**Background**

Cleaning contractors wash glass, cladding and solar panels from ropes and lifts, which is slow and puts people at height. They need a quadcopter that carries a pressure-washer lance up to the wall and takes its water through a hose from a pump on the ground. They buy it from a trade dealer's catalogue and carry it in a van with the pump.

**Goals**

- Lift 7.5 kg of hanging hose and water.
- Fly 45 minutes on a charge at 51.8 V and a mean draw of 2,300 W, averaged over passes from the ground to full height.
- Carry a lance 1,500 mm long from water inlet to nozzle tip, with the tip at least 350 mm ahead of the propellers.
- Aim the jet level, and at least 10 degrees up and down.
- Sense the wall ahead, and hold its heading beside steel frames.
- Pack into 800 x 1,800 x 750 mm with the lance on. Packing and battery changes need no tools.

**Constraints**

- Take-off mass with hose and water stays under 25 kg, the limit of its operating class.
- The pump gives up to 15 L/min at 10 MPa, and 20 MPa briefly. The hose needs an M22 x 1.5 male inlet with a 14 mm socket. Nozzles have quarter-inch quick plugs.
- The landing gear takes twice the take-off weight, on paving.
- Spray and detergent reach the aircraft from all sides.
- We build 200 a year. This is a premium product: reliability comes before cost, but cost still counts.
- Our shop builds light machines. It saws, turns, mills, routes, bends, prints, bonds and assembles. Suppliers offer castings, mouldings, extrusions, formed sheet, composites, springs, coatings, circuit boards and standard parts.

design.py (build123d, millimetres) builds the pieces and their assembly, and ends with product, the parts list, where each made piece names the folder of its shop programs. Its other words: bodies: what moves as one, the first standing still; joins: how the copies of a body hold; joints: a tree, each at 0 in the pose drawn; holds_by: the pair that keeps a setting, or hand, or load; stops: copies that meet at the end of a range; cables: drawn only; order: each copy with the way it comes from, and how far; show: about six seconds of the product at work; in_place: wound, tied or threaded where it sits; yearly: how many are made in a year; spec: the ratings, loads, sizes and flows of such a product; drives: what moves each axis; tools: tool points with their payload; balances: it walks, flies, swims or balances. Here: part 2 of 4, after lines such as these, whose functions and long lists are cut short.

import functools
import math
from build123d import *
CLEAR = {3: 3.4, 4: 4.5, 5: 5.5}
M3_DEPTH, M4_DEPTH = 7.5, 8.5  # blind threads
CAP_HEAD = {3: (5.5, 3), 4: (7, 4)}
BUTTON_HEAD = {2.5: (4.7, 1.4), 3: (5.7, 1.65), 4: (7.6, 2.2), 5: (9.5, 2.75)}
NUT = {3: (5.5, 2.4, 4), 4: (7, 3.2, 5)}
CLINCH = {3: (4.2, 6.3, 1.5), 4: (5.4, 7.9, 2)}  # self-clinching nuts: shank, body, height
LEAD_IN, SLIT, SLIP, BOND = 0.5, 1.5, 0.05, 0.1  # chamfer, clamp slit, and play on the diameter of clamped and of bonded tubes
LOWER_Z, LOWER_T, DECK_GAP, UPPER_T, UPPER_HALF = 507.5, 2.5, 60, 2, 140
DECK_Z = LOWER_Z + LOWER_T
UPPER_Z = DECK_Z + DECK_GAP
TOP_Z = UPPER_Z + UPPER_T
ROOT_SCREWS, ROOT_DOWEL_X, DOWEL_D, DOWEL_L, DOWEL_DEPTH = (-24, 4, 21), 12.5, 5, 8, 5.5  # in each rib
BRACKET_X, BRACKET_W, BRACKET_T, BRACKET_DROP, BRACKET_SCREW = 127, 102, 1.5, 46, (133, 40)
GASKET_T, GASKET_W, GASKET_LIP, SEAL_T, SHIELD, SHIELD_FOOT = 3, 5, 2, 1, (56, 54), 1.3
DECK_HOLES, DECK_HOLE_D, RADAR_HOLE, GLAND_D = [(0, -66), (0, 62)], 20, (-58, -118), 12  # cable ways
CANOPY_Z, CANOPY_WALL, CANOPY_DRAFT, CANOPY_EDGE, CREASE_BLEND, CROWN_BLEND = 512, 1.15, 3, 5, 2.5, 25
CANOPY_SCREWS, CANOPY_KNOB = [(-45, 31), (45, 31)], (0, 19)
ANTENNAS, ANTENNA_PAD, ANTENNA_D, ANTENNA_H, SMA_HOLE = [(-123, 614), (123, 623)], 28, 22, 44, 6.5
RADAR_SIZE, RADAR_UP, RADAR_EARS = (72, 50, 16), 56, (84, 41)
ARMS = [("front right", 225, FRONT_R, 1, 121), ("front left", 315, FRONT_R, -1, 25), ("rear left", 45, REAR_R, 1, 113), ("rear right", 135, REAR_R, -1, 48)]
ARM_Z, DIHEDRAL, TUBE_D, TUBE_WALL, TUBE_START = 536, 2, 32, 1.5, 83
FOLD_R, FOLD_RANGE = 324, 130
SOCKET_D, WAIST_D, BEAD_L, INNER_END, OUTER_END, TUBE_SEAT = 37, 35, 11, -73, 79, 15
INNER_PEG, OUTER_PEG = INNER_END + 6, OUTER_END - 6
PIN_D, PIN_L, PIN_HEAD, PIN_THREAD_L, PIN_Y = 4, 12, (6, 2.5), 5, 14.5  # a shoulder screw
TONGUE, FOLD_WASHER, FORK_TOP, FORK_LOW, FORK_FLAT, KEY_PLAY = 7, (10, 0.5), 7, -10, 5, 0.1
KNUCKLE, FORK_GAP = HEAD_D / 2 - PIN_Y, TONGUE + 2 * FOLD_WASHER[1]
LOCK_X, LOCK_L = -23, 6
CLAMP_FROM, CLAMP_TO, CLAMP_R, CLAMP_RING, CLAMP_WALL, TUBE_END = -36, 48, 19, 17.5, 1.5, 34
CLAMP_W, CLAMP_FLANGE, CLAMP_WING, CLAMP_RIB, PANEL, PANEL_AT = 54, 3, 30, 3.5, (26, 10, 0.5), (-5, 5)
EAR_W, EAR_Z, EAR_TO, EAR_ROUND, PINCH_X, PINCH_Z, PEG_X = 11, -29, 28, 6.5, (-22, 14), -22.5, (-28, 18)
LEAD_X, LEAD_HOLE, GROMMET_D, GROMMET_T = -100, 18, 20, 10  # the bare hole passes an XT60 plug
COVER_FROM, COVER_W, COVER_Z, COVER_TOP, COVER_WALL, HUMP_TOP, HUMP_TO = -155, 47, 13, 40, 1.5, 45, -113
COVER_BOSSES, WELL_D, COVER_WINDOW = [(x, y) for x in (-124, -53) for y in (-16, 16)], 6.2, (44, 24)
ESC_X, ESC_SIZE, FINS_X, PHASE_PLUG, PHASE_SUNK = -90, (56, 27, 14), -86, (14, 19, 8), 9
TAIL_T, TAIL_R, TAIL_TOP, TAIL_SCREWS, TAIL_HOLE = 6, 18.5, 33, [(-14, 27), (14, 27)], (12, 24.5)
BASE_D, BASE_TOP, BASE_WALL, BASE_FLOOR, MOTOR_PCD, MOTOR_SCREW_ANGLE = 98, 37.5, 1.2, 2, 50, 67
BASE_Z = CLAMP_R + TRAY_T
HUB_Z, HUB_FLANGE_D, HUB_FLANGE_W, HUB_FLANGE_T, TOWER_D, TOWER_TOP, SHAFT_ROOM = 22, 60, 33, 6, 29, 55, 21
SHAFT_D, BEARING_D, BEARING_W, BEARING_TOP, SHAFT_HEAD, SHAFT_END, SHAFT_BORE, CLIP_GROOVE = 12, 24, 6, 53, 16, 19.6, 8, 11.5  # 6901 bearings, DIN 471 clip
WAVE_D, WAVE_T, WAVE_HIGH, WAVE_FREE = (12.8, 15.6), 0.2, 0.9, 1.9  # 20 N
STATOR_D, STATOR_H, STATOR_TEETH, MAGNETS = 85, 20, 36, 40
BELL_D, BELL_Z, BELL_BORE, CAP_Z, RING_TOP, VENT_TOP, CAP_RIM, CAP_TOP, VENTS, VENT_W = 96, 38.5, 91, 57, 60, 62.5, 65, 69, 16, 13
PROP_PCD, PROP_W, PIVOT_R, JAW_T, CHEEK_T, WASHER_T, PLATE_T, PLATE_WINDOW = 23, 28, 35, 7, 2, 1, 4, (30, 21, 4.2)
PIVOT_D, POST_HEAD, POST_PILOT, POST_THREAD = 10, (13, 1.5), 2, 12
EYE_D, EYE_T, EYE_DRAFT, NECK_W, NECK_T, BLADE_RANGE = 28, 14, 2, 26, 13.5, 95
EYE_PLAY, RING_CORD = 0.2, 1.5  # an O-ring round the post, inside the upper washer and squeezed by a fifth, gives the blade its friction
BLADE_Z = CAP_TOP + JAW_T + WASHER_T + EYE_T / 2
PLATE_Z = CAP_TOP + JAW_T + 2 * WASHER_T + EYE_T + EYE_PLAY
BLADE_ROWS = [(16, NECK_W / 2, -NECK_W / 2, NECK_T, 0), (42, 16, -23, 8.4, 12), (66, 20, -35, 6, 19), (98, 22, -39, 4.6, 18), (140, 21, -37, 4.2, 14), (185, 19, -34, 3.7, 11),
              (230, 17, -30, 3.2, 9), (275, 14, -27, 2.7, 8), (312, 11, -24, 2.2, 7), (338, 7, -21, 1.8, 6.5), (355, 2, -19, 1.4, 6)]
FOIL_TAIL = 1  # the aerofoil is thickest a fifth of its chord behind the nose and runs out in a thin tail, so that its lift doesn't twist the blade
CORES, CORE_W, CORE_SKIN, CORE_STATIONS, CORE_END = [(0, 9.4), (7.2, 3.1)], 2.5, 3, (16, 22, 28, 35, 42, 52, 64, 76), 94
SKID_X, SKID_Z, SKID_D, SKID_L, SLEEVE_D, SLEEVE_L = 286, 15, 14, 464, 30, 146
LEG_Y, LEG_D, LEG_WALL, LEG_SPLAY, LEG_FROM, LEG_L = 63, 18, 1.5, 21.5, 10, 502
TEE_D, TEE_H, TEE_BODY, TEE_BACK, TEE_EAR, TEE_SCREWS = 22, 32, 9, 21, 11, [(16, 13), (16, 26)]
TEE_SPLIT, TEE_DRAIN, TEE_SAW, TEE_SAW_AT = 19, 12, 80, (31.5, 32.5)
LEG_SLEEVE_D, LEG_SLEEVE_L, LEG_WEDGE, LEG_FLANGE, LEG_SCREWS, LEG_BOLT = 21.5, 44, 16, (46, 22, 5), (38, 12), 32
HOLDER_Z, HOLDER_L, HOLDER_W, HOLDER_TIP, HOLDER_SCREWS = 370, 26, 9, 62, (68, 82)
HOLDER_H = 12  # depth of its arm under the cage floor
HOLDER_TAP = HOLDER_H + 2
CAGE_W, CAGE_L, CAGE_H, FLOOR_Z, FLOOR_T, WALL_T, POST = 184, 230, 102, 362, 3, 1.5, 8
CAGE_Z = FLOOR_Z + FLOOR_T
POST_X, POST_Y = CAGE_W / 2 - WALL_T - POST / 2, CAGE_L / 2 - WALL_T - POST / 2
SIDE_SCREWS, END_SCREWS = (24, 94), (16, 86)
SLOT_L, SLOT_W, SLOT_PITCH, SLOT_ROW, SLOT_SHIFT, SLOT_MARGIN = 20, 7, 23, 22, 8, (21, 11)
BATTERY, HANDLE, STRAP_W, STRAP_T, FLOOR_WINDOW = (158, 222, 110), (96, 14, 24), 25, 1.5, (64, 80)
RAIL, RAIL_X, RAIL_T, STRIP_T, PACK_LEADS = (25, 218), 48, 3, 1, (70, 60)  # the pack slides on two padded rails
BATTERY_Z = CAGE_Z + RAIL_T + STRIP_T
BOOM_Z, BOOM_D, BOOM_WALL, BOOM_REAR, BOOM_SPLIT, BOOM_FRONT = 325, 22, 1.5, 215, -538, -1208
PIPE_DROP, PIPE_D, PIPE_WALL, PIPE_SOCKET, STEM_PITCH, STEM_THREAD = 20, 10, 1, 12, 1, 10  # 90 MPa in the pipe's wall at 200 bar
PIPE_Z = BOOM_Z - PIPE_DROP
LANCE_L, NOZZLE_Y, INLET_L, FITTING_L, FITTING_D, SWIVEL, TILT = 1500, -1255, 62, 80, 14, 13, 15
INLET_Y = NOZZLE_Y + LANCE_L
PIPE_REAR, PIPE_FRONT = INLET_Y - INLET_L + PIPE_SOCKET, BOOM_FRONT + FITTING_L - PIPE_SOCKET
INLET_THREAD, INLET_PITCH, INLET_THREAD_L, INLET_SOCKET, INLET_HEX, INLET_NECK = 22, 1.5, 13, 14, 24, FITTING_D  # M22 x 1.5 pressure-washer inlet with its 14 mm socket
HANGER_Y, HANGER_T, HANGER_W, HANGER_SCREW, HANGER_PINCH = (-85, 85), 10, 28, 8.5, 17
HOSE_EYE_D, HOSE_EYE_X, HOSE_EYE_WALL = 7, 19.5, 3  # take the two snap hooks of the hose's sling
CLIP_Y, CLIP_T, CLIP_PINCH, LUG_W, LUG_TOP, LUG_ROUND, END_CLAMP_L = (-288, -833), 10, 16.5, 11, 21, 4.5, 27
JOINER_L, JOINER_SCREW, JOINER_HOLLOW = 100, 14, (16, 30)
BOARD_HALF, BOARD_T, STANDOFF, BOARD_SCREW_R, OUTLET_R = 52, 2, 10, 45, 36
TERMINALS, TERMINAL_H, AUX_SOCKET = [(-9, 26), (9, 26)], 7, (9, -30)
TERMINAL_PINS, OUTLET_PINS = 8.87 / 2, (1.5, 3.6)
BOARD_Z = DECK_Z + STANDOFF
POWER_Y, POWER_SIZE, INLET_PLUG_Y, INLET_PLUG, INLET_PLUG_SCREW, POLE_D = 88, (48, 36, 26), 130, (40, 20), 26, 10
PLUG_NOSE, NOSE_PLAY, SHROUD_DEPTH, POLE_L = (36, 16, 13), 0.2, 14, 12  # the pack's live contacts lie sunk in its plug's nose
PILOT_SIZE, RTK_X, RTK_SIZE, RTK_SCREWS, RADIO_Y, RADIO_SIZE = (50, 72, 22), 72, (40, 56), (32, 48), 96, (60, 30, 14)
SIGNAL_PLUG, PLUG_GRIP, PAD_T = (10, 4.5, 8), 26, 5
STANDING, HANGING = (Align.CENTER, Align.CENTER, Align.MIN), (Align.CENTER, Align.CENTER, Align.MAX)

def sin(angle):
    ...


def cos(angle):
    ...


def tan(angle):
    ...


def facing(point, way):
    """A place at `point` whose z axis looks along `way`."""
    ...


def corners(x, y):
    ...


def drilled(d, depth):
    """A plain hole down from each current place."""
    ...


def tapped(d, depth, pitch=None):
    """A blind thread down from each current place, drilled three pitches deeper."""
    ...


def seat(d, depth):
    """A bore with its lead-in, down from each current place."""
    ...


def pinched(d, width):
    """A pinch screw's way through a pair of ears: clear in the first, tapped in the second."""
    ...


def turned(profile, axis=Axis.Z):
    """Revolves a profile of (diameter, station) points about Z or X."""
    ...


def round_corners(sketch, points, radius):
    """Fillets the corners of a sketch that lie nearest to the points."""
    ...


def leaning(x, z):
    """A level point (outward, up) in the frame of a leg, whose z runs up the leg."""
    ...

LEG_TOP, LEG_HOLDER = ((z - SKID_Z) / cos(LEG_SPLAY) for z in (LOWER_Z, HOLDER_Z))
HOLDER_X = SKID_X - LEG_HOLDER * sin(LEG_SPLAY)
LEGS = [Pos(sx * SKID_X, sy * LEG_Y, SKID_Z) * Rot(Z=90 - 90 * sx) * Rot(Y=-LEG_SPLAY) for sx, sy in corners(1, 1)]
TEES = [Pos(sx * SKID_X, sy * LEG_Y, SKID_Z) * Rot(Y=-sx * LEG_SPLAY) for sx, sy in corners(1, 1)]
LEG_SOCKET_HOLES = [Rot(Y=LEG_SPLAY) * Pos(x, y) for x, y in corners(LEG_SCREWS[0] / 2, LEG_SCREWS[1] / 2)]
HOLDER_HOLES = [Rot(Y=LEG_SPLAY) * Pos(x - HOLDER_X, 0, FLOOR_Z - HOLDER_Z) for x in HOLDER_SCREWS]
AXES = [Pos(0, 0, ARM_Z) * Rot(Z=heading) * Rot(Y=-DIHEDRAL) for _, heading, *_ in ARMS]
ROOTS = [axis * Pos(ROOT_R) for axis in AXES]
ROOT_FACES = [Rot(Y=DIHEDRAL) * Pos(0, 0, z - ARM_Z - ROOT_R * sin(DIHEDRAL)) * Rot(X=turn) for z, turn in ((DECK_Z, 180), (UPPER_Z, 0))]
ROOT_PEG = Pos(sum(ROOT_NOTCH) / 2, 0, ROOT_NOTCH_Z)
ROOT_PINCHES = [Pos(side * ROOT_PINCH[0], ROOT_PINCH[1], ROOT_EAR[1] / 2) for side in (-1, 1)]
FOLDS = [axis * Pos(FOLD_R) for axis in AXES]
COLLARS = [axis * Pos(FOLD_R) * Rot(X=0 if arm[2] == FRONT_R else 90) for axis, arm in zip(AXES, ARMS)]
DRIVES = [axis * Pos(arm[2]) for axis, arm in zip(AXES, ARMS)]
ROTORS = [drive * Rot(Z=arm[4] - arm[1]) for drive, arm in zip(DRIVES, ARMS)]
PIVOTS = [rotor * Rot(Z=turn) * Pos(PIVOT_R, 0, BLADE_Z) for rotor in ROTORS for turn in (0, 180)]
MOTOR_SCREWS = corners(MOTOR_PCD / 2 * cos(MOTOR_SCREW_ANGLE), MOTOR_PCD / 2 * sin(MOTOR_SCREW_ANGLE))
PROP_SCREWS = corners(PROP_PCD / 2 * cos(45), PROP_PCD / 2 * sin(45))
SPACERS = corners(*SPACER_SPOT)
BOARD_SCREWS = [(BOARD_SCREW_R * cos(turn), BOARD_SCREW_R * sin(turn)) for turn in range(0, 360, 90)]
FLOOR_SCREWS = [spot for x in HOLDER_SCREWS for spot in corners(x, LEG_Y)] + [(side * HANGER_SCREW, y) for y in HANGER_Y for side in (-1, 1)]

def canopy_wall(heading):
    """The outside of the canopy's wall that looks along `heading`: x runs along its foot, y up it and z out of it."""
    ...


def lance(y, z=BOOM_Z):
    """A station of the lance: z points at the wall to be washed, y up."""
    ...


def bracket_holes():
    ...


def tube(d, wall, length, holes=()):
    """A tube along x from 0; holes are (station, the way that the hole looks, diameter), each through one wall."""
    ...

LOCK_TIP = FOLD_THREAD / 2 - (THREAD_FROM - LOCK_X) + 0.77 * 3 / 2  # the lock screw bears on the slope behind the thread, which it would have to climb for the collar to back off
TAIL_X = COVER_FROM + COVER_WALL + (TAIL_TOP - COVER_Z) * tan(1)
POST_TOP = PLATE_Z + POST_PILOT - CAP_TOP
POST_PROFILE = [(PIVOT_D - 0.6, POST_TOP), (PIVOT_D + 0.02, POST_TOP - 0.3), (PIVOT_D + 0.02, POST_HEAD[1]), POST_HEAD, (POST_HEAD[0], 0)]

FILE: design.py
def make_blade_post():
    """Pressed through the hub from below and piloted in the plate: it carries the blade in double shear, and the bolt only holds the plate down."""
    with BuildPart() as post:
        turned([(0, POST_TOP), *POST_PROFILE, (0, 0)])
        with Locations((0, 0, POST_TOP)):
            tapped(5, POST_THREAD)
    return post.part


def make_hub_plate():
    with BuildPart() as plate:
        with BuildSketch():
            SlotCenterToCenter(2 * PIVOT_R, PROP_W)
        extrude(amount=PLATE_T)
        chamfer(plate.edges().group_by(Axis.Z)[-1], LEAD_IN)
        with BuildSketch():
            RectangleRounded(*PLATE_WINDOW)
        extrude(amount=PLATE_T, mode=Mode.SUBTRACT)
        with Locations(Pos(-PIVOT_R) * Rot(X=180), Pos(PIVOT_R) * Rot(X=180)):
            seat(PIVOT_D + SLIP, POST_PILOT)
            drilled(CLEAR[5], PLATE_T)
    return plate.part


def blade_row(x):
    """The row at any distance, on smooth curves through the given ones."""
    rates = [[(v - u) / (b[0] - a[0]) for u, v in zip(a, b)] for a, b in zip(BLADE_ROWS, BLADE_ROWS[1:])]
    slopes = [[1, 0, 0, 0, 0], *([2 * p * q / (p + q) if p * q > 0 else 0 for p, q in zip(a, b)] for a, b in zip(rates, rates[1:])), rates[-1]]
    k = sum(row[0] < x for row in BLADE_ROWS[1:-1])
    a, b = BLADE_ROWS[k:k + 2]
    h, t = b[0] - a[0], max(x - a[0], 0) / (b[0] - a[0])
    return [x, *[u + (v - u) * t * t * (3 - 2 * t) + h * t * (1 - t) * (p * (1 - t) - q * t) for u, v, p, q in zip(a, b, *slopes[k:k + 2])][1:]]


def blade_stations(count):
    return [blade_row(BLADE_ROWS[0][0] + (BLADE_ROWS[-1][0] - BLADE_ROWS[0][0]) * n / (count - 1)) for n in range(count)]


def skin_point(row, turn, side):
    """A point of a cambered section, `turn` degrees round from the leading edge; toward the root the section fills out to a rounded bar."""
    x, lead, trail, thick, pitch = row
    full = (thick / NECK_T) ** 3
    square = full / 11
    u = (1 - (cos(turn) - square * cos(3 * turn)) / (1 - square)) / 2
    y, oval = lead + (trail - lead) * u, (sin(turn) + square * sin(3 * turn)) / (1 - square)
    foil = FOIL_TAIL * math.sqrt(oval) + 2 * (thick - FOIL_TAIL) * oval * (1 - u) ** 2
    camber = 0.14 * (lead - trail) * u * (1 - u) * min(pitch / 10, 1)
    return x, y, y * tan(pitch) + camber + side / 2 * (thick * oval * full + foil * (1 - full))


def blade_skins(row, hand):
    """The upper and the lower curve of a section, each from the leading to the trailing edge."""
    curves = [[skin_point(row, turn, side) for turn in range(0, 181, 18)] for side in (1, -1)]
    return [Edge.make_spline([Vector(x, hand * y, z) for x, y, z in curve], parameters=list(range(len(curve)))) for curve in curves]


def blade_root():
    """The eye, drafted from its middle plane."""
    lean = EYE_T / 2 * tan(EYE_DRAFT)
    with BuildPart(mode=Mode.PRIVATE) as root:
        turned([(0, -EYE_T / 2), (EYE_D - 2 * lean, -EYE_T / 2), (EYE_D, 0), (EYE_D - 2 * lean, EYE_T / 2), (0, EYE_T / 2)])
    return root.part


def root_cores(hand):
    """The grooves under the root, as solids; each follows the upper skin and then runs out."""
    def section(x, y, skin):
        floor = min((skin_point(blade_row(x), turn, 1) for turn in range(181)), key=lambda spot: abs(spot[1] - hand * y))[2] - skin
        mouth = CORE_W / 2 + (floor + EYE_T) * tan(1)
        return Face(Wire.make_polygon([(x, y - CORE_W / 2, floor), (x, y + CORE_W / 2, floor), (x, y + mouth, -EYE_T), (x, y - mouth, -EYE_T)]))

    with BuildPart(mode=Mode.PRIVATE) as cores:
        for start, y in [(start, side * y) for start, y in CORES for side in (-1, 1)]:
            sections = [*(section(x, y, CORE_SKIN) for x in (start, *CORE_STATIONS)), section(CORE_END, y, 2 * CORE_SKIN)]
            loft(sections, ruled=True)
            if start:
                first = sections[0].bounding_box().size
                with Locations((start, y, -EYE_T)):
                    Cone(first.Y / 2, CORE_W / 2, first.Z, 180, rotation=(0, 0, 90), align=(None, None, Align.MIN))
            elif y > 0:
                revolve(sections[0], Axis.Z, 180)
    return cores.part


def blade(hand):
    """Blades are weighed and paired to 0.1 g, and each rotor is spin-balanced to G 6.3 with epoxy in the bell cap's recess."""
    neck = [blade_row(BLADE_ROWS[0][0] - 5 * k) for k in range(10, 0, -1)]
    with BuildPart() as wing:
        loft([Face(Wire(blade_skins(row, hand))) for row in neck + blade_stations(69)])
        split(bisect_by=Plane.YZ.offset(1))
        add(blade_root())
        add(root_cores(hand), mode=Mode.SUBTRACT)
        Hole((PIVOT_D + 0.2) / 2)
    return wing.part


def make_anticlockwise_blade():
    return blade(1)


def make_clockwise_blade():
    return blade(-1)


# Landing gear

LEG = (LEG_D, LEG_WALL, LEG_L, [(s - LEG_FROM, (0, side, 0), 4.2) for s in (LEG_HOLDER, LEG_TOP - LEG_BOLT) for side in (-1, 1)])
SKID = (SKID_D, LEG_WALL, SKID_L, [])
SKID_SLEEVE = (SLEEVE_D, (SLEEVE_D - SKID_D + 1) / 2, SLEEVE_L, [])  # its bore is 1 under the skid


def make_leg():
    return tube(*LEG)


def make_skid():
    return tube(*SKID)


def make_skid_sleeve():
    return tube(*SKID_SLEEVE)


def make_leg_socket():
    """z runs up the leg; the flange lies level under the lower plate."""
    long, wide, thick = LEG_FLANGE
    meet = lambda x: (x, -(thick + x * sin(LEG_SPLAY)) / cos(LEG_SPLAY))
    with BuildPart() as socket:
        with BuildSketch(Plane.XZ) as side:
            Polygon(leaning(-long / 2, 0), leaning(-long / 2, -thick), meet(-wide / 2), (-wide / 2, -LEG_WEDGE), (wide / 2, -LEG_WEDGE), meet(wide / 2),
                    leaning(long / 2, -thick), leaning(long / 2, 0), align=None)
            round_corners(side, [meet(-wide / 2), meet(wide / 2)], 4.2)
        extrude(amount=wide / 2, both=True)
        with Locations(facing((0, 0, -LEG_SLEEVE_L), (0, 0, -1))):
            Cylinder(LEG_SLEEVE_D / 2, LEG_SLEEVE_L - LEG_WEDGE, align=HANGING)
            seat(LEG_D + BOND, LEG_SLEEVE_L - (LEG_TOP - LEG_FROM - LEG_L))
            drilled(LEG_D - 2 * LEG_WALL, 2 * LEG_SLEEVE_L)
        with Locations(facing((0, 0, -LEG_BOLT), (0, 1, 0))):
            Hole(4.2 / 2)
        with Locations(LEG_SOCKET_HOLES):
            drilled(3, thick + 2)
    return socket.part


def make_cage_holder():
    """A ring on the leg with an arm that reaches under the cage floor; z runs up the leg."""
    tip, top, ring = HOLDER_TIP - HOLDER_X, FLOOR_Z - HOLDER_Z, LEG_SLEEVE_D / 2
    knee = leaning(CAGE_W / 2 + 6 - HOLDER_X, top)
    with BuildPart() as holder:
        with BuildSketch() as eye:
            Circle(ring)
            Rectangle(-tip + 5, HOLDER_W, align=(Align.MAX, Align.CENTER))
            round_corners(eye, [(-ring, -HOLDER_W / 2), (-ring, HOLDER_W / 2)], 6.5)
        extrude(amount=2 * HOLDER_L, both=True)
        with BuildSketch(Plane.XZ) as side:
            Polygon(leaning(tip, top), leaning(tip, top - HOLDER_H), leaning(CAGE_W / 2 - HOLDER_X, top - HOLDER_H),
                    (-ring, -HOLDER_L / 2), (ring + 1, -HOLDER_L / 2), (ring + 1, HOLDER_L / 2), (-ring - 2, HOLDER_L / 2), knee, align=None)
            round_corners(side, [knee], 10)
        extrude(amount=LEG_SLEEVE_D, both=True, mode=Mode.INTERSECT)
        with Locations(facing((0, 0, -HOLDER_L / 2), (0, 0, -1))):
            seat(LEG_D + BOND, HOLDER_L)
        with Locations(Rot(X=90)):
            Hole(4.2 / 2)
        with Locations(HOLDER_HOLES):
            drilled(4, HOLDER_TAP)
    return holder.part


def make_skid_tee():
    """Two slits part the ear: the lower screw pinches the skid and the upper one the leg, each by itself."""
    with BuildPart() as tee:
        with BuildSketch(Plane.XZ.offset(-TEE_BACK)) as end:
            Rectangle(TEE_D, 2 * TEE_BODY)
            round_corners(end, [(-TEE_D, -TEE_BODY), (TEE_D, -TEE_BODY)], TEE_BODY + 1)
        extrude(amount=TEE_BACK + TEE_D / 2 + 1)
        with BuildSketch(Plane.XY.offset(TEE_BODY)) as ear:
            Circle(TEE_D / 2 - 0.1)
            Rectangle(TEE_EAR, TEE_BACK, align=(Align.CENTER, Align.MIN))
            round_corners(ear, [(side * TEE_EAR / 2, TEE_D / 2) for side in (-1, 1)], 4.2)
        extrude(amount=TEE_H - TEE_BODY)
        with Locations((0, 0, TEE_H)):
            seat(LEG_D + SLIP, TEE_H - LEG_FROM)
            drilled(TEE_DRAIN, TEE_H)
        with Locations(facing((0, TEE_BACK, 0), (0, 1, 0))):
            seat(SKID_D + SLIP, 2 * TEE_BACK)
        with Locations(facing((0, *TEE_SAW_AT), (1, 0, 0))):
            Cylinder(TEE_SAW / 2, SLIT, mode=Mode.SUBTRACT)
        with Locations((0, TEE_BACK, TEE_SPLIT)):
            Box(2 * TEE_D, 2 * TEE_BACK, SLIT, mode=Mode.SUBTRACT)
        with Locations([facing((-TEE_EAR / 2, *spot), (-1, 0, 0)) for spot in TEE_SCREWS]):
            pinched(3, TEE_EAR)
    return tee.part


# Battery cage

def make_cage_floor():
    with BuildPart() as floor:
        with BuildSketch():
            RectangleRounded(CAGE_W, CAGE_L, 2)
            RectangleRounded(*FLOOR_WINDOW, 12, mode=Mode.SUBTRACT)
            with Locations(corners(POST_X, POST_Y)):
                Circle(CLEAR[3] / 2, mode=Mode.SUBTRACT)
            with Locations(FLOOR_SCREWS):
                Circle(CLEAR[4] / 2, mode=Mode.SUBTRACT)
            with Locations([(side * (BATTERY[0] + SLOT_W) / 2, 0) for side in (-1, 1)]):  # for the strap
                SlotCenterToCenter(STRAP_W + 1, SLOT_W, rotation=90, mode=Mode.SUBTRACT)
        extrude(amount=FLOOR_T)
    return floor.part


def rail(thick):
    with BuildPart() as strip:
        with BuildSketch():
            RectangleRounded(*RAIL, 5)
        extrude(amount=thick)
    return strip.part


def make_battery_pad():
    return rail(RAIL_T)


def wall_slots(width):
    """Middle and length of each slanting slot; those at the border are shortened to keep the margin."""
    room, slots = (width / 2 - SLOT_MARGIN[0], CAGE_H / 2 - SLOT_MARGIN[1]), []
    for row in range(-2, 3):
        for column in range(-5, 6):
            x, y = SLOT_PITCH * column + SLOT_SHIFT * row + 4, SLOT_ROW * row
            low, high = max(-SLOT_L / 2 * cos(45), -room[0] - x, -room[1] - y), min(SLOT_L / 2 * cos(45), room[0] - x, room[1] - y)
            if high - low > 1:
                slots.append(((x + (low + high) / 2, CAGE_H / 2 + y + (low + high) / 2), (high - low) / cos(45)))
    return slots


def cage_wall(width, post, heights):
    with BuildPart() as wall:
        with BuildSketch():
            RectangleRounded(width, CAGE_H, 2, align=(Align.CENTER, Align.MIN))
            for middle, length in wall_slots(width):
                with Locations(middle):
                    SlotCenterToCenter(length, SLOT_W, rotation=45, mode=Mode.SUBTRACT)
            with Locations([(side * post, z) for side in (-1, 1) for z in heights]):
                Circle(CLEAR[3] / 2, mode=Mode.SUBTRACT)
        extrude(amount=WALL_T)
    return wall.part


def make_cage_end_wall():
    return cage_wall(CAGE_W, POST_X, END_SCREWS)


def make_cage_side_wall():
    return cage_wall(CAGE_L - 2 * WALL_T - 0.4, POST_Y, SIDE_SCREWS)


POST_HOLES = [*[facing((POST / 2, 0, z), (1, 0, 0)) for z in SIDE_SCREWS], *[facing((0, POST / 2, z), (0, 1, 0)) for z in END_SCREWS]]


def make_cage_post():
    with BuildPart() as post:
        Box(POST, POST, CAGE_H, align=STANDING)
        with Locations(POST_HOLES):
            drilled(3, POST)
        with Locations(Rot(X=180)):
            tapped(3, M4_DEPTH)
    return post.part


# Lance

REAR_BOOM = (BOOM_D, BOOM_WALL, BOOM_REAR - BOOM_SPLIT, [(JOINER_SCREW, (0, 1, 0), 4.2)])
FRONT_BOOM = (BOOM_D, BOOM_WALL, BOOM_SPLIT - BOOM_FRONT, [(JOINER_SCREW, (0, -1, 0), 4.2)])
WATER_PIPE = (PIPE_D, PIPE_WALL, PIPE_REAR - PIPE_FRONT, [])
JOINER_D, JOINER_BORE, WATER_BORE = BOOM_D - 2 * BOOM_WALL - 0.25, 10, PIPE_D - 2 * PIPE_WALL


def make_rear_boom():
    return tube(*REAR_BOOM)


def make_front_boom():
    return tube(*FRONT_BOOM)


def make_water_pipe():
    return tube(*WATER_PIPE)


def make_boom_joiner():
    with BuildPart() as joiner:
        Cylinder(JOINER_D / 2, JOINER_L)
        chamfer(joiner.edges().filter_by(GeomType.CIRCLE), 1)
        Hole(JOINER_BORE / 2)
        with Locations([facing((0, 0, side * JOINER_L / 2), (0, 0, side)) for side in (-1, 1)]):
            drilled(*JOINER_HOLLOW)
        with Locations([facing((-JOINER_D / 2, 0, side * JOINER_SCREW), (-1, 0, 0)) for side in (-1, 1)]):
            drilled(4, JOINER_D / 2)
    return joiner.part


def hanger(eyes):
    """Hangs under the cage floor; pinches the boom and guides the pipe."""
    top = FLOOR_Z - BOOM_Z
    half = [(HANGER_W / 2, top), (HANGER_W / 2, -4), (5, -PIPE_DROP - 7.5)]
    outline = half[::-1] + [(-x, y) for x, y in half]
    with BuildPart() as block:
        with BuildSketch() as end:
            Polygon(*outline, align=None)
            round_corners(end, [point for point in outline if point[1] < top], 6)
            if eyes:
                SlotCenterToCenter(2 * HOSE_EYE_X, HOSE_EYE_D + 2 * HOSE_EYE_WALL)
                round_corners(end, corners(HANGER_W / 2, HOSE_EYE_D / 2 + HOSE_EYE_WALL), 5.2)
                with GridLocations(2 * HOSE_EYE_X, 1, 2, 1):
                    Circle(HOSE_EYE_D / 2, mode=Mode.SUBTRACT)
        extrude(amount=-HANGER_T)
        seat(BOOM_D + SLIP, HANGER_T)
        with Locations((0, -PIPE_DROP)):
            seat(PIPE_D + 0.3, HANGER_T)
        Box(SLIT, top, HANGER_T, align=(Align.CENTER, Align.MIN, Align.MAX), mode=Mode.SUBTRACT)
        with Locations(facing((-HANGER_W / 2, HANGER_PINCH, -HANGER_T / 2), (-1, 0, 0))):
            pinched(4, HANGER_W)
        with Locations([facing((side * HANGER_SCREW, top, -HANGER_T / 2), (0, 1, 0)) for side in (-1, 1)]):
            tapped(4, M4_DEPTH)
    return block.part


def make_lance_hanger():
    return hanger(eyes=False)


def make_hose_hanger():
    """The hose hangs from its eyes and runs on to the inlet in a slack bight."""
    return hanger(eyes=True)


def make_pipe_clip():
    with BuildPart() as clip:
        with BuildSketch() as end:
            Circle(BOOM_D / 2 + 2)
            with Locations((0, -PIPE_DROP)):
                Circle(PIPE_D / 2 + 2.5)
            Rectangle(LUG_W, 2 * LUG_TOP)
            round_corners(end, [(side * LUG_W / 2, y) for side in (-1, 1) for y in (-11, -15, 11)], 2.1)
        extrude(amount=-CLIP_T)
        fillet(clip.edges().filter_by(Axis.X).group_by(Axis.Y)[-1], LUG_ROUND)
        seat(BOOM_D + SLIP, CLIP_T)
        with Locations((0, -PIPE_DROP)):
            seat(PIPE_D + 0.3, CLIP_T)
        Box(SLIT, BOOM_D, CLIP_T, align=(Align.CENTER, Align.MIN, Align.MAX), mode=Mode.SUBTRACT)
        with Locations(facing((LUG_W / 2, CLIP_PINCH, -CLIP_T / 2), (1, 0, 0))):
            pinched(3, LUG_W)
    return clip.part


END_CLAMP_FOOT, SET_SCREW_L, DIMPLE = FITTING_D / 2 + 4, 5, (4.1, 1.5)


def make_end_clamp():
    """Bonded on each end of the boom; a set screw from below holds the end fitting or the inlet, so the pipe's joints bear no bending and no twist."""
    with BuildPart() as clamp:
        with BuildSketch() as end:
            Circle(BOOM_D / 2 + 2.5)
            with Locations((0, -PIPE_DROP)):
                Circle(END_CLAMP_FOOT)
            Rectangle(2 * END_CLAMP_FOOT, PIPE_DROP, align=(Align.CENTER, Align.MAX))
            round_corners(end, [(side * END_CLAMP_FOOT, -8) for side in (-1, 1)], 8)
        extrude(amount=END_CLAMP_L)
        with Locations((0, 0, END_CLAMP_L)):
            seat(BOOM_D + BOND, END_CLAMP_L)
            with Locations((0, -PIPE_DROP)):
                seat(FITTING_D + BOND, END_CLAMP_L)
        with Locations(facing((0, -PIPE_DROP - END_CLAMP_FOOT, END_CLAMP_L / 2), (0, -1, 0))):
            drilled(4, END_CLAMP_FOOT)
    return clamp.part


STEM_TAP, DIMPLE_AT = STEM_THREAD + 2, INLET_Y - BOOM_REAR + END_CLAMP_L / 2
INLET_HEX_FROM, INLET_HEX_TO = INLET_THREAD_L + 3, INLET_THREAD_L + 11


def make_end_fitting():
    with BuildPart() as fitting:
        Cylinder(FITTING_D / 2, FITTING_L, align=HANGING)
        chamfer(fitting.edges().filter_by(GeomType.CIRCLE), LEAD_IN)
        Hole(WATER_BORE / 2)
        tapped(PIPE_D, STEM_TAP, STEM_PITCH)
        with Locations(facing((0, 0, -FITTING_L), (0, 0, -1))):
            drilled(PIPE_D + BOND, PIPE_SOCKET)
    return fitting.part


def make_water_inlet():
    with BuildPart() as inlet:
        turned([(0, 0), (INLET_THREAD - 2, 0), (INLET_THREAD, 1), (INLET_THREAD, INLET_THREAD_L), (INLET_THREAD - 2.4, INLET_THREAD_L), (INLET_THREAD - 2.4, INLET_HEX_TO),
                (INLET_NECK, INLET_HEX_TO), (INLET_NECK, INLET_L - 1), (INLET_NECK - 2, INLET_L), (0, INLET_L)])
        with BuildSketch(Plane.XY.offset(INLET_HEX_FROM)):
            RegularPolygon(INLET_HEX / 2, 6, major_radius=False)
        extrude(amount=INLET_HEX_TO - INLET_HEX_FROM)
        Hole(WATER_BORE / 2)
        with Locations(Rot(X=180)):
            seat(INLET_SOCKET, INLET_SOCKET)
        with Locations((0, 0, INLET_L)):
            drilled(PIPE_D + BOND, PIPE_SOCKET)
        with Locations(facing((0, -INLET_NECK / 2, DIMPLE_AT), (0, -1, 0))):  # the set screw keys it against the hose's twist
            drilled(*DIMPLE)
    return inlet.part


# Electronics

def make_distribution_board():
    with BuildPart() as board:
        with BuildSketch():
            RegularPolygon(BOARD_HALF, 8, major_radius=False, rotation=22.5)
            with Locations(BOARD_SCREWS):
                Circle(3.2 / 2, mode=Mode.SUBTRACT)
            with Locations(TERMINALS):
                Circle(4.3 / 2, mode=Mode.SUBTRACT)
                with GridLocations(TERMINAL_PINS, TERMINAL_PINS, 3, 3):
                    Circle(1.85 / 2, mode=Mode.SUBTRACT)
            with PolarLocations(OUTLET_R + OUTLET_PINS[0], len(ARMS), start_angle=45):  # XT60PW: two poles and two anchor tabs
                with Locations((0, -OUTLET_PINS[1]), (0, OUTLET_PINS[1])):
                    Circle(2.7 / 2, mode=Mode.SUBTRACT)
                with Locations((6, -6.75), (6, 6.75)):
                    SlotOverall(1.7, 0.6, mode=Mode.SUBTRACT)
        extrude(amount=BOARD_T)
    return board.part


def make_damping_pad():
    with BuildPart() as pad:
        with BuildSketch():
            RectangleRounded(PILOT_SIZE[0] - 2, PILOT_SIZE[1] - 2, 5)
            RectangleRounded(PILOT_SIZE[0] - 26, PILOT_SIZE[1] - 26, 5, mode=Mode.SUBTRACT)
        extrude(amount=PAD_T)
    return pad.part


# Bought pieces

def screw(d, length, head):
    """A screw from the profile of its head, with a hexagon socket."""
    with BuildPart() as bolt:
        turned([(0, -length), (0.77 * d, -length), (d, 0.12 * d - length), (d, 0), *head, (0, head[-1][1])])
        with BuildSketch(Plane.XY.offset(head[-1][1])):
            RegularPolygon(0.32 * d, 6, major_radius=False)
        extrude(amount=-0.55 * head[-1][1], mode=Mode.SUBTRACT)
    return bolt.part


@functools.cache
def make_cap_screw(d, length):
    across, high = CAP_HEAD[d]
    return screw(d, length, [(across, 0), (across, 0.9 * high), (0.9 * across, high)])


@functools.cache
def make_button_screw(d, length):
    across, high = BUTTON_HEAD[d]
    return screw(d, length, [(across, 0), (across, 0.15 * high), (0.8 * across, 0.62 * high), (0.43 * across, high)])


@functools.cache
def make_thumb_screw(d, length):
    return screw(d, length, [(2.5 * d, 0), (2.5 * d, d - 0.5), (2.5 * d - 1, d)])


@functools.cache
def make_clinch_nut(d):
    shank, body, high = CLINCH[d]
    with BuildPart() as nut:
        turned([(d, -0.9), (shank, -0.9), (shank, 0), (body, 0), (body, high), (d, high)])
    return nut.part


def make_fold_pin():
    across, high = PIN_HEAD
    with BuildPart() as pin:
        turned([(0, -PIN_L - PIN_THREAD_L), (3, -PIN_L - PIN_THREAD_L), (3, -PIN_L), (PIN_D - 0.03, -PIN_L), (PIN_D - 0.03, 0), (across, 0), (across, high - 0.4), (across - 0.8, high), (0, high)])
        with BuildSketch(Plane.XY.offset(high)):
            RegularPolygon(1.25, 6, major_radius=False)
        extrude(amount=-0.7 * high, mode=Mode.SUBTRACT)
    return pin.part


def make_wave_washer():
    rise = (WAVE_HIGH - WAVE_T) / 2
    rims = [Edge.make_spline([(d / 2 * cos(turn), d / 2 * sin(turn), rise + rise * cos(3 * turn)) for turn in range(0, 360, 10)], periodic=True) for d in WAVE_D]
    with BuildPart() as washer:
        extrude(Face.make_surface_from_curves(*rims), amount=WAVE_T, dir=(0, 0, 1))
    return washer.part


@functools.cache
def make_lock_nut(d):
    flats, body, high = NUT[d]
    with BuildPart() as nut:
        add(make_hexagon(flats, body, d))
        Cylinder(0.45 * flats, high, align=STANDING)
        Hole(d / 2)
    return nut.part


def make_hexagon(flats, high, bore):
    with BuildPart(mode=Mode.PRIVATE) as hexagon:
        with BuildSketch():
            RegularPolygon(flats / 2, 6, major_radius=False)
            Circle(bore / 2, mode=Mode.SUBTRACT)
        extrude(amount=high)
    return hexagon.part


def make_pin(d, length, align=STANDING):
    with BuildPart() as pin:
        Cylinder(d / 2, length, align=align)
        chamfer(pin.edges().filter_by(GeomType.CIRCLE), d / 10)
    return pin.part


def make_ring(bore, outside, high, edge=0):
    with BuildPart() as ring:
        Cylinder(outside / 2, high, align=STANDING)
        Hole(bore / 2)
        if edge:
            chamfer(ring.edges().filter_by(GeomType.CIRCLE), edge)
    return ring.part


def make_friction_ring():
    with BuildPart() as ring:
        Torus((PIVOT_D + RING_CORD) / 2, RING_CORD / 2)
    return ring.part

def make_circlip():
    with BuildPart() as clip:
        with BuildSketch():
            with Locations((0, 0.4)):
                Circle(CLIP_GROOVE / 2 + 1.4)
            with Locations((0, -6)):
                RectangleRounded(10, 4.4, 1.5)
            Circle(CLIP_GROOVE / 2, mode=Mode.SUBTRACT)
            Rectangle(3.3, CLIP_GROOVE, align=(Align.CENTER, Align.MAX), mode=Mode.SUBTRACT)
            with Locations((-3.3, -6.6), (3.3, -6.6)):
                Circle(0.85, mode=Mode.SUBTRACT)
        extrude(amount=1)
    return clip.part


def make_grommet(hole, bore, flange, panel):
    with BuildPart() as grommet:
        with Locations((0, 0, 1), (0, 0, -panel - 1)):
            Cylinder(flange / 2, 2)
        fillet(grommet.edges(), 0.8)
        Cylinder(hole / 2, panel, align=HANGING)
        Hole(bore / 2)
        fillet(grommet.edges().filter_by(GeomType.CIRCLE).group_by(SortBy.RADIUS).group(bore / 2), 0.4)
    return grommet.part


def make_gland_body():
    with BuildPart() as body:
        turned([(7.8, -7), (GLAND_D - 1.4, -7), (GLAND_D, -6.3), (GLAND_D, 1.5), (12.4, 1.5), (12.4, 13.9), (9.8, 13.9), (9.8, 5), (7.8, 5)])
        with Locations((0, 0, 1)):
            add(make_hexagon(15, 4, 7.8))
    return body.part


def make_gland_seal():
    with BuildPart() as seal:
        turned([(7, 5), (9.7, 5), (9.7, 14.7), (8.2, 19.5), (7, 19.5)])
        turned([(GLAND_D + 0.2, 0), (15, 0), (15, 1), (GLAND_D + 0.2, 1)])
    return seal.part


def make_gland_dome():
    with BuildPart() as dome:
        turned([(12.5, 6), (14.4, 6), (14.4, 14.7), (14.2, 17.2), (12.4, 19.5), (9.4, 21), (8.4, 21), (8.4, 19.5), (9.8, 14.8), (12.5, 14.1)])
        with Locations((0, 0, 6)):
            add(make_hexagon(15, 7.4, 12.5))
    return dome.part


def make_gland_nut():
    with BuildPart() as nut:
        with Locations((0, 0, -7)):
            add(make_hexagon(18, 5, GLAND_D + 0.1))
    return nut.part


def make_standoff():
    with BuildPart() as standoff:
        Cylinder(0.59 * NUT[3][0], STANDOFF, align=STANDING)
        chamfer(standoff.edges().filter_by(GeomType.CIRCLE), 0.08 * NUT[3][0])
        with BuildSketch():
            RegularPolygon(NUT[3][0] / 2, 6, major_radius=False, rotation=30)
        extrude(amount=STANDOFF, mode=Mode.INTERSECT)
        Hole(3 / 2)
    return standoff.part


def make_stator_core():
    """The laminated stack on its spoked carrier."""
    with BuildPart() as core:
        with BuildSketch():
            Circle(STATOR_D / 2 - 12)
            with PolarLocations(STATOR_D / 2 - 7, STATOR_TEETH):
                Rectangle(12, 2.4)
            with PolarLocations(STATOR_D / 2 - 0.9, STATOR_TEETH):
                Rectangle(1.6, 5.6)
            with PolarLocations(22, 8):
                Circle(4.7, mode=Mode.SUBTRACT)
        extrude(amount=STATOR_H)
        with Locations(Rot(X=180)):
            seat(TOWER_D, STATOR_H)
        with Locations((0, 0, STATOR_H)):
            drilled(STATOR_D - 30, BASE_TOP + STATOR_H - TOWER_TOP)
    return core.part


def make_stator_winding():
    with BuildPart() as winding:
        with Locations((0, 0, STATOR_H / 2)):
            with PolarLocations(STATOR_D / 2 - 6.7, STATOR_TEETH):
                Box(9, 5.2, STATOR_H + 5)
                Box(9, 2.4, STATOR_H, mode=Mode.SUBTRACT)
        turned([(STATOR_D - 20, -4), (STATOR_D - 12, -4), (STATOR_D - 12, -2), (STATOR_D - 20, -2)])  # links between the coils
    return winding.part


def make_magnet_ring():
    with BuildPart() as ring:
        Cylinder(BELL_D / 2, RING_TOP - BELL_Z, align=STANDING)
        with Locations((0, 0, RING_TOP - BELL_Z)):
            seat(BELL_BORE, RING_TOP - BELL_Z)
        with PolarLocations(STATOR_D / 2 + 2, MAGNETS):
            Box(3, 5.4, CAP_Z - BELL_Z - 0.3, align=STANDING)
    return ring.part


PHASE_PORT = Pos(ESC_SIZE[0] / 2 - PHASE_SUNK, 0, 6)


def make_speed_controller():
    """Its leads leave from below, straight into the arm; the motor plugs into its outer end."""
    with BuildPart() as controller:
        Box(*ESC_SIZE, align=STANDING)
        with Locations((FINS_X - ESC_X, 0)), GridLocations(1, 4, 1, 6):
            Box(COVER_WINDOW[0] - 3, 1.5, COVER_TOP - BASE_Z, align=STANDING)
        with Locations(PHASE_PORT):
            Box(PHASE_SUNK, *[size - SLIP for size in PHASE_PLUG[1:]], align=(Align.MIN, Align.CENTER, Align.CENTER), mode=Mode.SUBTRACT)  # squeezes the plug's seal
    return controller.part


def make_phase_plug():
    with BuildPart() as plug:
        Box(*PHASE_PLUG, align=(Align.MIN, Align.CENTER, Align.CENTER))
    return plug.part


LAMP_PORT, LENS_RIBS = facing((TUBE_END + 2, 0, 0), (-1, 0, 0)), 12


def make_arm_lamp():
    with BuildPart() as lamp:
        turned([(0, TUBE_END + 2), (TUBE_D, TUBE_END + 2), (TUBE_D, CLAMP_TO), (TUBE_D + 4, CLAMP_TO), (TUBE_D + 4, CLAMP_TO + 2), (20, CLAMP_TO + 2), (20, CLAMP_TO - 3), (0, CLAMP_TO - 3)], Axis.X)
        with Locations(LAMP_PORT):
            Box(*[size - SLIP for size in SIGNAL_PLUG[:2]], SIGNAL_PLUG[2], mode=Mode.SUBTRACT)
    return lamp.part


def make_lamp_lens():
    with BuildPart() as lens:
        with Locations(facing((CLAMP_TO + 2, 0, 0), (1, 0, 0))):
            Cone(13, 11, 11, align=STANDING)
            Cylinder((20 - BOND) / 2, 5, align=HANGING)
        fillet(lens.edges().sort_by(Axis.X)[-1], 4)
        with Locations(facing((CLAMP_TO + 4, 0, 0), (1, 0, 0))), PolarLocations(12.5, LENS_RIBS, start_angle=180 / LENS_RIBS):
            Cylinder(1.6, 11, align=STANDING, mode=Mode.SUBTRACT)
    return lens.part


def make_case(size, corner=3):
    with BuildPart(mode=Mode.PRIVATE) as case:
        with BuildSketch():
            RectangleRounded(*size[:2], corner)
        extrude(amount=size[2])
        chamfer(case.edges().group_by(Axis.Z)[-1], corner / 3)
    return case.part


PILOT_PORTS = [Rot(Z=turn) * Pos(x, -reach, 10) * Rot(X=90) for turn, reach, row in (
    (0, PILOT_SIZE[1] / 2, (-14, 14)), (180, PILOT_SIZE[1] / 2, (-6, 18)),  # the four arms
    (270, PILOT_SIZE[0] / 2, (0,)), (90, PILOT_SIZE[0] / 2, (0,)),  # RTK modules
    (180, PILOT_SIZE[1] / 2, (6, -18)), (0, PILOT_SIZE[1] / 2, (0,)),  # power module, radio, distribution board
) for x in row]
RADAR_PORT = facing((-RADAR_SIZE[0] / 2, 0, 5), (-1, 0, 0))


def make_flight_controller():
    with BuildPart() as pilot:
        add(make_case(PILOT_SIZE, 1))
        with Locations(PILOT_PORTS):
            Box(*SIGNAL_PLUG, mode=Mode.SUBTRACT)
    return pilot.part


def make_signal_plug():
    with BuildPart() as plug:
        Box(*SIGNAL_PLUG)
    return plug.part


def make_radar_plug():
    with BuildPart() as plug:
        turned([(0, -5), (5, -5), (5, 0), (6.5, 0), (6.5, 6), (4.5, 10), (0, 10)])
    return plug.part


def make_antenna_plug():
    with BuildPart() as plug:
        add(make_hexagon(8, 5, 6.35))
        turned([(0, 4.5), (7.5, 4.5), (7.5, 6), (4, 6), (4, 10), (0, 10)])
    return plug.part


def make_radar():
    with BuildPart() as radar:
        add(make_case(RADAR_SIZE, 4))
        with BuildSketch():
            with GridLocations(1, RADAR_EARS[1], 1, 2):
                SlotCenterToCenter(RADAR_EARS[0], 8.5)
            with GridLocations(*RADAR_EARS, 2, 2):
                Circle(CLEAR[3] / 2, mode=Mode.SUBTRACT)
        extrude(amount=8)
        with Locations(RADAR_PORT):
            drilled(5, 6)
    return radar.part


def make_satellite_antenna():
    with BuildPart() as antenna:  # on a 1/4-36 SMA bulkhead stud
        turned([(0, -9), (6.35, -9), (6.35, 0), (ANTENNA_D + 3, 0), (ANTENNA_D + 3, 6), (ANTENNA_D + 1, 9), (ANTENNA_D + 1, 15), (ANTENNA_D, 16), (ANTENNA_D, ANTENNA_H), (0, ANTENNA_H)])
        fillet(antenna.edges().filter_by(GeomType.CIRCLE).sort_by(Axis.Z)[-1], 3)
    return antenna.part


def make_rtk_module():
    with BuildPart() as module:
        with BuildSketch():
            RectangleRounded(*RTK_SIZE, 3)
            with GridLocations(*RTK_SCREWS, 2, 2):
                Circle(3.2 / 2, mode=Mode.SUBTRACT)
        extrude(amount=1.6)
        Box(24, 38, 8, align=STANDING)
    return module.part


def make_radio_receiver():
    with BuildPart() as radio:
        add(make_case(RADIO_SIZE))
        with GridLocations(RADIO_SIZE[0] - 14, 1, 2, 1):  # two stub aerials
            Cylinder(4, RADIO_SIZE[2] + 32, align=STANDING)
    return radio.part


def make_battery():
    with BuildPart() as battery:
        add(make_case(BATTERY, 9))
        with Locations((sum(PACK_LEADS) / 2, BATTERY[1] / 2 - 30, BATTERY[2])):  # outlet of the leads
            add(make_case((21, 30, 18)))
        with BuildSketch(Plane.XZ.offset(6 - BATTERY[1] / 2)):  # handle, just inside the gate
            with Locations((0, BATTERY[2])):
                RectangleRounded(HANDLE[0], 2 * HANDLE[2], 10)
                RectangleRounded(HANDLE[0] - 10, 2 * HANDLE[2] - 10, 5, mode=Mode.SUBTRACT)
        extrude(amount=HANDLE[1])
    return battery.part


def make_battery_strap():
    high = BATTERY[2] + PAD_T + FLOOR_T
    with BuildPart() as strap:
        with BuildSketch(Plane.XZ):
            with Locations((0, high / 2)):
                RectangleRounded(BATTERY[0] + 2 * STRAP_T, high + 2 * STRAP_T, STRAP_T)
                Rectangle(BATTERY[0], high, mode=Mode.SUBTRACT)
        extrude(amount=STRAP_W / 2, both=True)
    return strap.part


def make_battery_socket():
    """The male half, dead when unplugged: two pins stand in a shroud."""
    mouth = -LOWER_T - 2
    with BuildPart() as socket:
        with Locations((0, 0, mouth)):
            add(make_case((*INLET_PLUG, 28)))
        with BuildSketch():
            SlotCenterToCenter(2 * INLET_PLUG_SCREW, 10)
            with GridLocations(2 * INLET_PLUG_SCREW, 1, 2, 1):
                Circle(3 / 2, mode=Mode.SUBTRACT)
        extrude(amount=6)
        with BuildSketch(Plane.XY.offset(mouth)):
            RectangleRounded(*[size + NOSE_PLAY for size in PLUG_NOSE[:2]], 3)
        extrude(amount=SHROUD_DEPTH, mode=Mode.SUBTRACT)
        with Locations([(x, 0, mouth + SHROUD_DEPTH) for x, _ in TERMINALS]):
            Cylinder(POLE_D / 2, POLE_L, align=HANGING)
    return socket.part


def make_battery_plug():
    """The female half, on the pack's leads."""
    with BuildPart() as plug:
        with Locations(Rot(X=180)):
            add(make_case((*INLET_PLUG, PLUG_GRIP)))
        add(make_case(PLUG_NOSE))
        with Locations([(x, 0, PLUG_NOSE[2]) for x, _ in TERMINALS]):
            seat(POLE_D, POLE_L)
    return plug.part


def make_arm_outlet():
    """XT60 socket, lying on the board with its mouth toward +x."""
    with BuildPart() as outlet:
        Box(17, 15.5, 8.4, align=(Align.MIN, Align.CENTER, Align.MIN))
        with Locations([facing((17, y, 4.4), (1, 0, 0)) for y in (-3.6, 3.6)]):
            drilled(3.5, 8)
    return outlet.part


def make_arm_plug():
    with BuildPart() as plug:
        Box(14, 15.5, 8, align=(Align.MIN, Align.CENTER, Align.CENTER))
        with Locations([facing((0, y, 0), (-1, 0, 0)) for y in (-3.6, 3.6)]):
            Cylinder(3.5 / 2, 7, align=STANDING)
    return plug.part


def make_power_terminal():
    with BuildPart() as terminal:
        Box(10, 10, TERMINAL_H, align=STANDING)
        Hole(4 / 2)
    return terminal.part


def make_cable_lug():
    with BuildPart() as lug:
        with BuildSketch():
            with Locations((0, 4)):
                SlotCenterToCenter(8, 10, rotation=90)
            Circle(4.3 / 2, mode=Mode.SUBTRACT)
        extrude(amount=2)
        with Locations(facing((0, 10, 4.2), (0, 1, 0))):
            Cylinder(4, 14, align=STANDING)
    return lug.part


def make_swivel_stem():
    """Screws into the end fitting and ends in the ball; the origin is the ball's centre."""
    with BuildPart() as stem:
        Sphere(6.5)
        Cylinder(3.5, SWIVEL, align=HANGING)
        with Locations((0, 0, -SWIVEL)):
            add(make_hexagon(17, 5, 4))
            Cylinder(PIPE_D / 2, STEM_THREAD, align=HANGING)
        Hole(2.25)
    return stem.part


NOZZLE_TIP = BOOM_FRONT - SWIVEL - NOZZLE_Y
GUARD_SEAT = [(9, 21), (9, 25), (10.5, 25), (9, 28), (9, NOZZLE_TIP - 2)]  # the guard sits over a barb


def make_quick_coupler():
    """Tilts on the ball until its rim meets the stem's hexagon; takes a 1/4 inch quick plug."""
    rim = (SWIVEL - 5 - 8 * sin(TILT)) / cos(TILT)
    with BuildPart() as coupler:
        turned([(11.5, -rim), (16, -rim), (19, 1.5 - rim), (19, 6), (21, 7), (21, 19), (19, 20), (11.8, 20), (11.8, 15.5), (10.8, 15), (10.8, 14), (11.8, 13.5), (11.8, 8.5), (8, 8.5), (8, 0), (10, -3)])
        Sphere(6.55, mode=Mode.SUBTRACT)
    return coupler.part


def make_nozzle():
    with BuildPart() as nozzle:  # 1/4 inch quick plug, 1.5 mm orifice
        turned([(6, 9), (10.7, 9), (11.7, 10), (11.7, 13.4), (10.6, 14), (10.6, 15), (11.7, 15.6), (11.7, 21), *GUARD_SEAT, (1.5, NOZZLE_TIP - 2), (1.5, NOZZLE_TIP - 5), (6, NOZZLE_TIP - 8)])
        with BuildSketch(Plane.YZ):  # the vee that spreads the fan
            Polygon((0, NOZZLE_TIP - 3.5), (1, NOZZLE_TIP - 1), (-1, NOZZLE_TIP - 1), align=None)
        extrude(amount=5, both=True, mode=Mode.SUBTRACT)
    return nozzle.part


def make_nozzle_guard():
    with BuildPart() as guard:
        turned([(17, 21), (19, 23), (19, NOZZLE_TIP - 5), (14, NOZZLE_TIP), (5, NOZZLE_TIP), (4, NOZZLE_TIP - 2), *GUARD_SEAT[::-1]])
    return guard.part


# Where the copies stand

def on(frames, *spots):
    """Each spot in each frame."""
    return [frame * spot for frame in frames for spot in spots]


def above(points, z):
    return [Pos(x, y, z) for x, y in points]


def below(points, z):
    return [Pos(x, y, z) * Rot(X=180) for x, y in points]


def across(x, y, z):
    """A screw or nut that looks along y, away from the middle."""
    return facing((x, y, z), (0, y, 0))


def along(d):
    """A tube laid on a frame's z axis, from d on."""
    return Pos(0, 0, d) * Rot(Y=-90)


BRACKETS, FLANKS = [Rot(Z=0), Rot(Z=180)], [canopy_wall(0), canopy_wall(180)]
SIDE_WALLS = [Rot(Z=turn) * Pos(0, WALL_T - CAGE_W / 2, CAGE_Z) * Rot(X=90) for turn in (90, 270)]
END_WALLS = [Rot(Z=turn) * Pos(0, WALL_T - CAGE_L / 2, CAGE_Z) * Rot(X=90) for turn in (0, 180)]
END_WALL_HOLES = above([(side * POST_X, z) for side in (-1, 1) for z in END_SCREWS], WALL_T)
HANGERS, CLIPS = [lance(y - HANGER_T / 2) for y in HANGER_Y], [lance(y - CLIP_T / 2) for y in CLIP_Y]
END_CLAMPS = [lance(BOOM_FRONT + END_CLAMP_L), lance(BOOM_REAR - END_CLAMP_L) * Rot(Y=180)]
BALL = lance(BOOM_FRONT - SWIVEL, PIPE_Z)
SEALED = 0.85 * SEAL_T  # a flat seal, squeezed
RADAR = canopy_wall(270) * Pos(0, RADAR_UP, SEALED)
RADAR_HOLES = corners(RADAR_EARS[0] / 2, RADAR_EARS[1] / 2)
OUTLETS = [Rot(Z=arm[1]) * Pos(OUTLET_R, 0, BOARD_Z + BOARD_T) for arm in ARMS]
LEG_BOLTS = (LEG_HOLDER, LEG_TOP - LEG_BOLT)

PLACES = {
    "Lower plate": [Pos(0, 0, LOWER_Z)],
    "Upper plate": [Pos(0, 0, UPPER_Z)],
    "Root clamp": ROOTS,
    "Root screw": on(on(ROOTS, ROOT_FACES[0]), *[Pos(x, 0, LOWER_T) for x in ROOT_SCREWS]) + on(on(ROOTS, ROOT_FACES[1]), *[Pos(x, 0, UPPER_T) for x in ROOT_SCREWS]),
    "Root dowel": on(on(ROOTS, *ROOT_FACES), Pos(ROOT_DOWEL_X, 0, -DOWEL_DEPTH)),
    "Root pinch screw": on(ROOTS, *ROOT_PINCHES),
    "Root peg": on(ROOTS, ROOT_PEG),
    "Frame spacer": above(SPACERS, DECK_Z),
    "Lower screw": below(SPACERS + BOARD_SCREWS + [(side * INLET_PLUG_SCREW, INLET_PLUG_Y) for side in (-1, 1)], LOWER_Z),
    "Upper screw": above(SPACERS, TOP_Z),
    "Canopy bracket": BRACKETS,
    **{name: on(BRACKETS, *[place * Pos(0, 0, -BRACKET_T) * Rot(X=180) for place, d in bracket_holes() if d == size]) for name, size in (("Bracket nut", 3), ("Knob nut", 4))},
    "Bracket screw": above(corners(*BRACKET_SCREW), TOP_Z),
    "Canopy gasket": [Pos(0, 0, DECK_Z)],
    "Canopy": [Pos()],
    "Arm trim": [canopy_wall(arm[1]) for arm in ARMS],
    "Splash shield": [canopy_wall(arm[1]) * Pos(0, 0, -CANOPY_WALL - GASKET_T) for arm in ARMS],
    "Screw seal": on(FLANKS, *above(CANOPY_SCREWS, 0)),
    "Canopy screw": on(FLANKS, *above(CANOPY_SCREWS, SEALED)),
    "Knob seal": on(FLANKS, Pos(*CANOPY_KNOB)),
    "Canopy knob": on(FLANKS, Pos(*CANOPY_KNOB, SEALED)),
    "Inner tube": on(AXES, Pos(TUBE_START)),
    "Arm bung": on(AXES, Plane.YZ.offset(TUBE_START).location),
    "Inner socket": FOLDS,
    "Inner peg": on(FOLDS, *[across(INNER_PEG, side * SOCKET_D / 2, 0) for side in (-1, 1)]),
    "Fold pin": on(FOLDS, Pos(0, PIN_Y, FORK_TOP)),
    "Fold washer": on(FOLDS, Pos(0, PIN_Y, -FORK_GAP / 2), Pos(0, PIN_Y, TONGUE / 2)),
    "Outer socket": FOLDS,
    "Outer peg": on(FOLDS, *[across(OUTER_PEG, side * SOCKET_D / 2, 0) for side in (-1, 1)]),
    "Lock collar": COLLARS,
    "Collar screw": on(COLLARS, Pos(LOCK_X, 0, LOCK_TIP + LOCK_L)),
    "Front arm tube": on(AXES[:2], Pos(FOLD_R + TUBE_SEAT)),
    "Rear arm tube": on(AXES[2:], Pos(FOLD_R + TUBE_SEAT)),
    "Motor clamp": DRIVES,
    "Clamp pinch screw": on(DRIVES, *[across(x, EAR_W / 2, PINCH_Z) for x in PINCH_X]),
    "Clamp peg": on(DRIVES, *[across(x, side * CLAMP_R, 0) for side in (-1, 1) for x in PEG_X]),
    "Controller tray": on(DRIVES, Pos(0, 0, CLAMP_R)),
    "Speed controller": on(DRIVES, Pos(ESC_X, 0, BASE_Z)),
    "Phase plug": on(DRIVES, Pos(ESC_X, 0, BASE_Z) * PHASE_PORT),
    "Controller cover": DRIVES,
    "Tray nut": on(DRIVES, *below(COVER_BOSSES, CLAMP_R)),
    "Tray grommet": on(DRIVES, Pos(LEAD_X, 0, BASE_Z - GROMMET_T)),
    "Cover screw": on(DRIVES, *above(COVER_BOSSES, BASE_Z + COVER_WALL)),
    "Tail ring": on(DRIVES, Pos(TAIL_X)),
    "Tail screw": on(DRIVES, *[facing((COVER_FROM + (z - 3 - COVER_Z) * tan(1), y, z), (-1, 0, 0)) for y, z in TAIL_SCREWS]),
    "Arm lamp": DRIVES,
    "Lamp lens": DRIVES,
    "Lamp plug": on(DRIVES, LAMP_PORT),
    "Motor base": DRIVES,
    "Motor screw": on(DRIVES, *below(MOTOR_SCREWS, CLAMP_R - CLAMP_FLANGE)),
    "Stator hub": DRIVES,
    "Stator core": on(DRIVES, Pos(0, 0, BASE_TOP)),
    "Stator winding": on(DRIVES, Pos(0, 0, BASE_TOP)),
    "Bearing outer ring": on(DRIVES, Pos(0, 0, BEARING_TOP - BEARING_W), Pos(0, 0, HUB_Z)),
    "Bearing inner ring": on(DRIVES, Pos(0, 0, BEARING_TOP - BEARING_W), Pos(0, 0, HUB_Z)),
    "Bearing spacer": on(DRIVES, Pos(0, 0, HUB_Z + BEARING_W)),
    "Motor shaft": ROTORS,
    "Shaft circlip": on(ROTORS, Pos(0, 0, HUB_Z - 1.05)),
    "Wave washer": on(ROTORS, Pos(0, 0, BEARING_TOP)),
    "Bell cap": ROTORS,
    "Magnet ring": on(ROTORS, Pos(0, 0, BELL_Z)),
    "Propeller hub": on(ROTORS, Pos(0, 0, CAP_TOP)),
    "Hub plate": on(ROTORS, Pos(0, 0, PLATE_Z)),
    "Hub screw": on(ROTORS, *above(PROP_SCREWS, CAP_TOP + JAW_T)),
    "Blade washer": on(PIVOTS, Pos(0, 0, -EYE_T / 2 - WASHER_T)),
    "Ring washer": on(PIVOTS, Pos(0, 0, EYE_T / 2 + EYE_PLAY)),
    "Friction ring": on(PIVOTS, Pos(0, 0, (EYE_T + RING_CORD) / 2)),
    "Blade post": on(PIVOTS, Pos(0, 0, CAP_TOP - BLADE_Z)),
    "Blade bolt": on(PIVOTS, Pos(0, 0, PLATE_Z + PLATE_T - BLADE_Z)),
    "Anticlockwise blade": [pivot for k, pivot in enumerate(PIVOTS) if ARMS[k // 2][3] > 0],
    "Clockwise blade": [pivot for k, pivot in enumerate(PIVOTS) if ARMS[k // 2][3] < 0],
    "Leg": on(LEGS, along(LEG_FROM)),
    "Leg socket": on(LEGS, Pos(0, 0, LEG_TOP)),
    "Socket screw": on(on(LEGS, Pos(0, 0, LEG_TOP)), *on(LEG_SOCKET_HOLES, Pos(0, 0, LOWER_T))),
    "Cage holder": on(LEGS, Pos(0, 0, LEG_HOLDER)),
    **{name: [tee * across(0, way * math.copysign(LEG_SLEEVE_D / 2, tee.position.Y), s) for tee in TEES for s in LEG_BOLTS] for name, way in (("Leg bolt", 1), ("Leg nut", -1))},
    "Skid tee": TEES,
    "Tee screw": on(TEES, *[facing((-TEE_EAR / 2, *spot), (-1, 0, 0)) for spot in TEE_SCREWS]),
    "Skid": [Pos(side * SKID_X, -SKID_L / 2, SKID_Z) * Rot(Z=90) for side in (-1, 1)],
    "Skid sleeve": [Pos(side * SKID_X, y, SKID_Z) * Rot(Z=90) for y in (-SKID_L / 2, SKID_L / 2 - SLEEVE_L) for side in (-1, 1)],
    "Cage floor": [Pos(0, 0, FLOOR_Z)],
    "Floor screw": above(FLOOR_SCREWS, CAGE_Z),
    "Cage post": [Pos(x, y, CAGE_Z) for x, y in corners(POST_X, POST_Y)],
    "Post screw": below(corners(POST_X, POST_Y), FLOOR_Z),
    "Cage side wall": SIDE_WALLS,
    "Cage end wall": END_WALLS,
    "Wall screw": on(SIDE_WALLS, *above([(side * POST_Y, z) for side in (-1, 1) for z in SIDE_SCREWS], WALL_T)) + on(END_WALLS[:1], *END_WALL_HOLES),
    "Gate screw": on(END_WALLS[1:], *END_WALL_HOLES),
    "Battery pad": above([(-RAIL_X, 0), (RAIL_X, 0)], CAGE_Z),
    "Slide strip": above([(-RAIL_X, 0), (RAIL_X, 0)], CAGE_Z + RAIL_T),
    "Battery": [Pos(0, 0, BATTERY_Z)],
    "Battery strap": [Pos(0, 0, FLOOR_Z)],
    "Battery socket": [Pos(0, INLET_PLUG_Y, DECK_Z)],
    "Battery plug": [Pos(0, INLET_PLUG_Y, LOWER_Z - 2)],
    "Lance hanger": HANGERS[:1],
    "Hose hanger": HANGERS[1:],
    "Hanger screw": on(HANGERS, facing((-HANGER_W / 2, HANGER_PINCH, -HANGER_T / 2), (-1, 0, 0))),
    "Rear boom": [Pos(0, BOOM_SPLIT, BOOM_Z) * Rot(Z=90)],
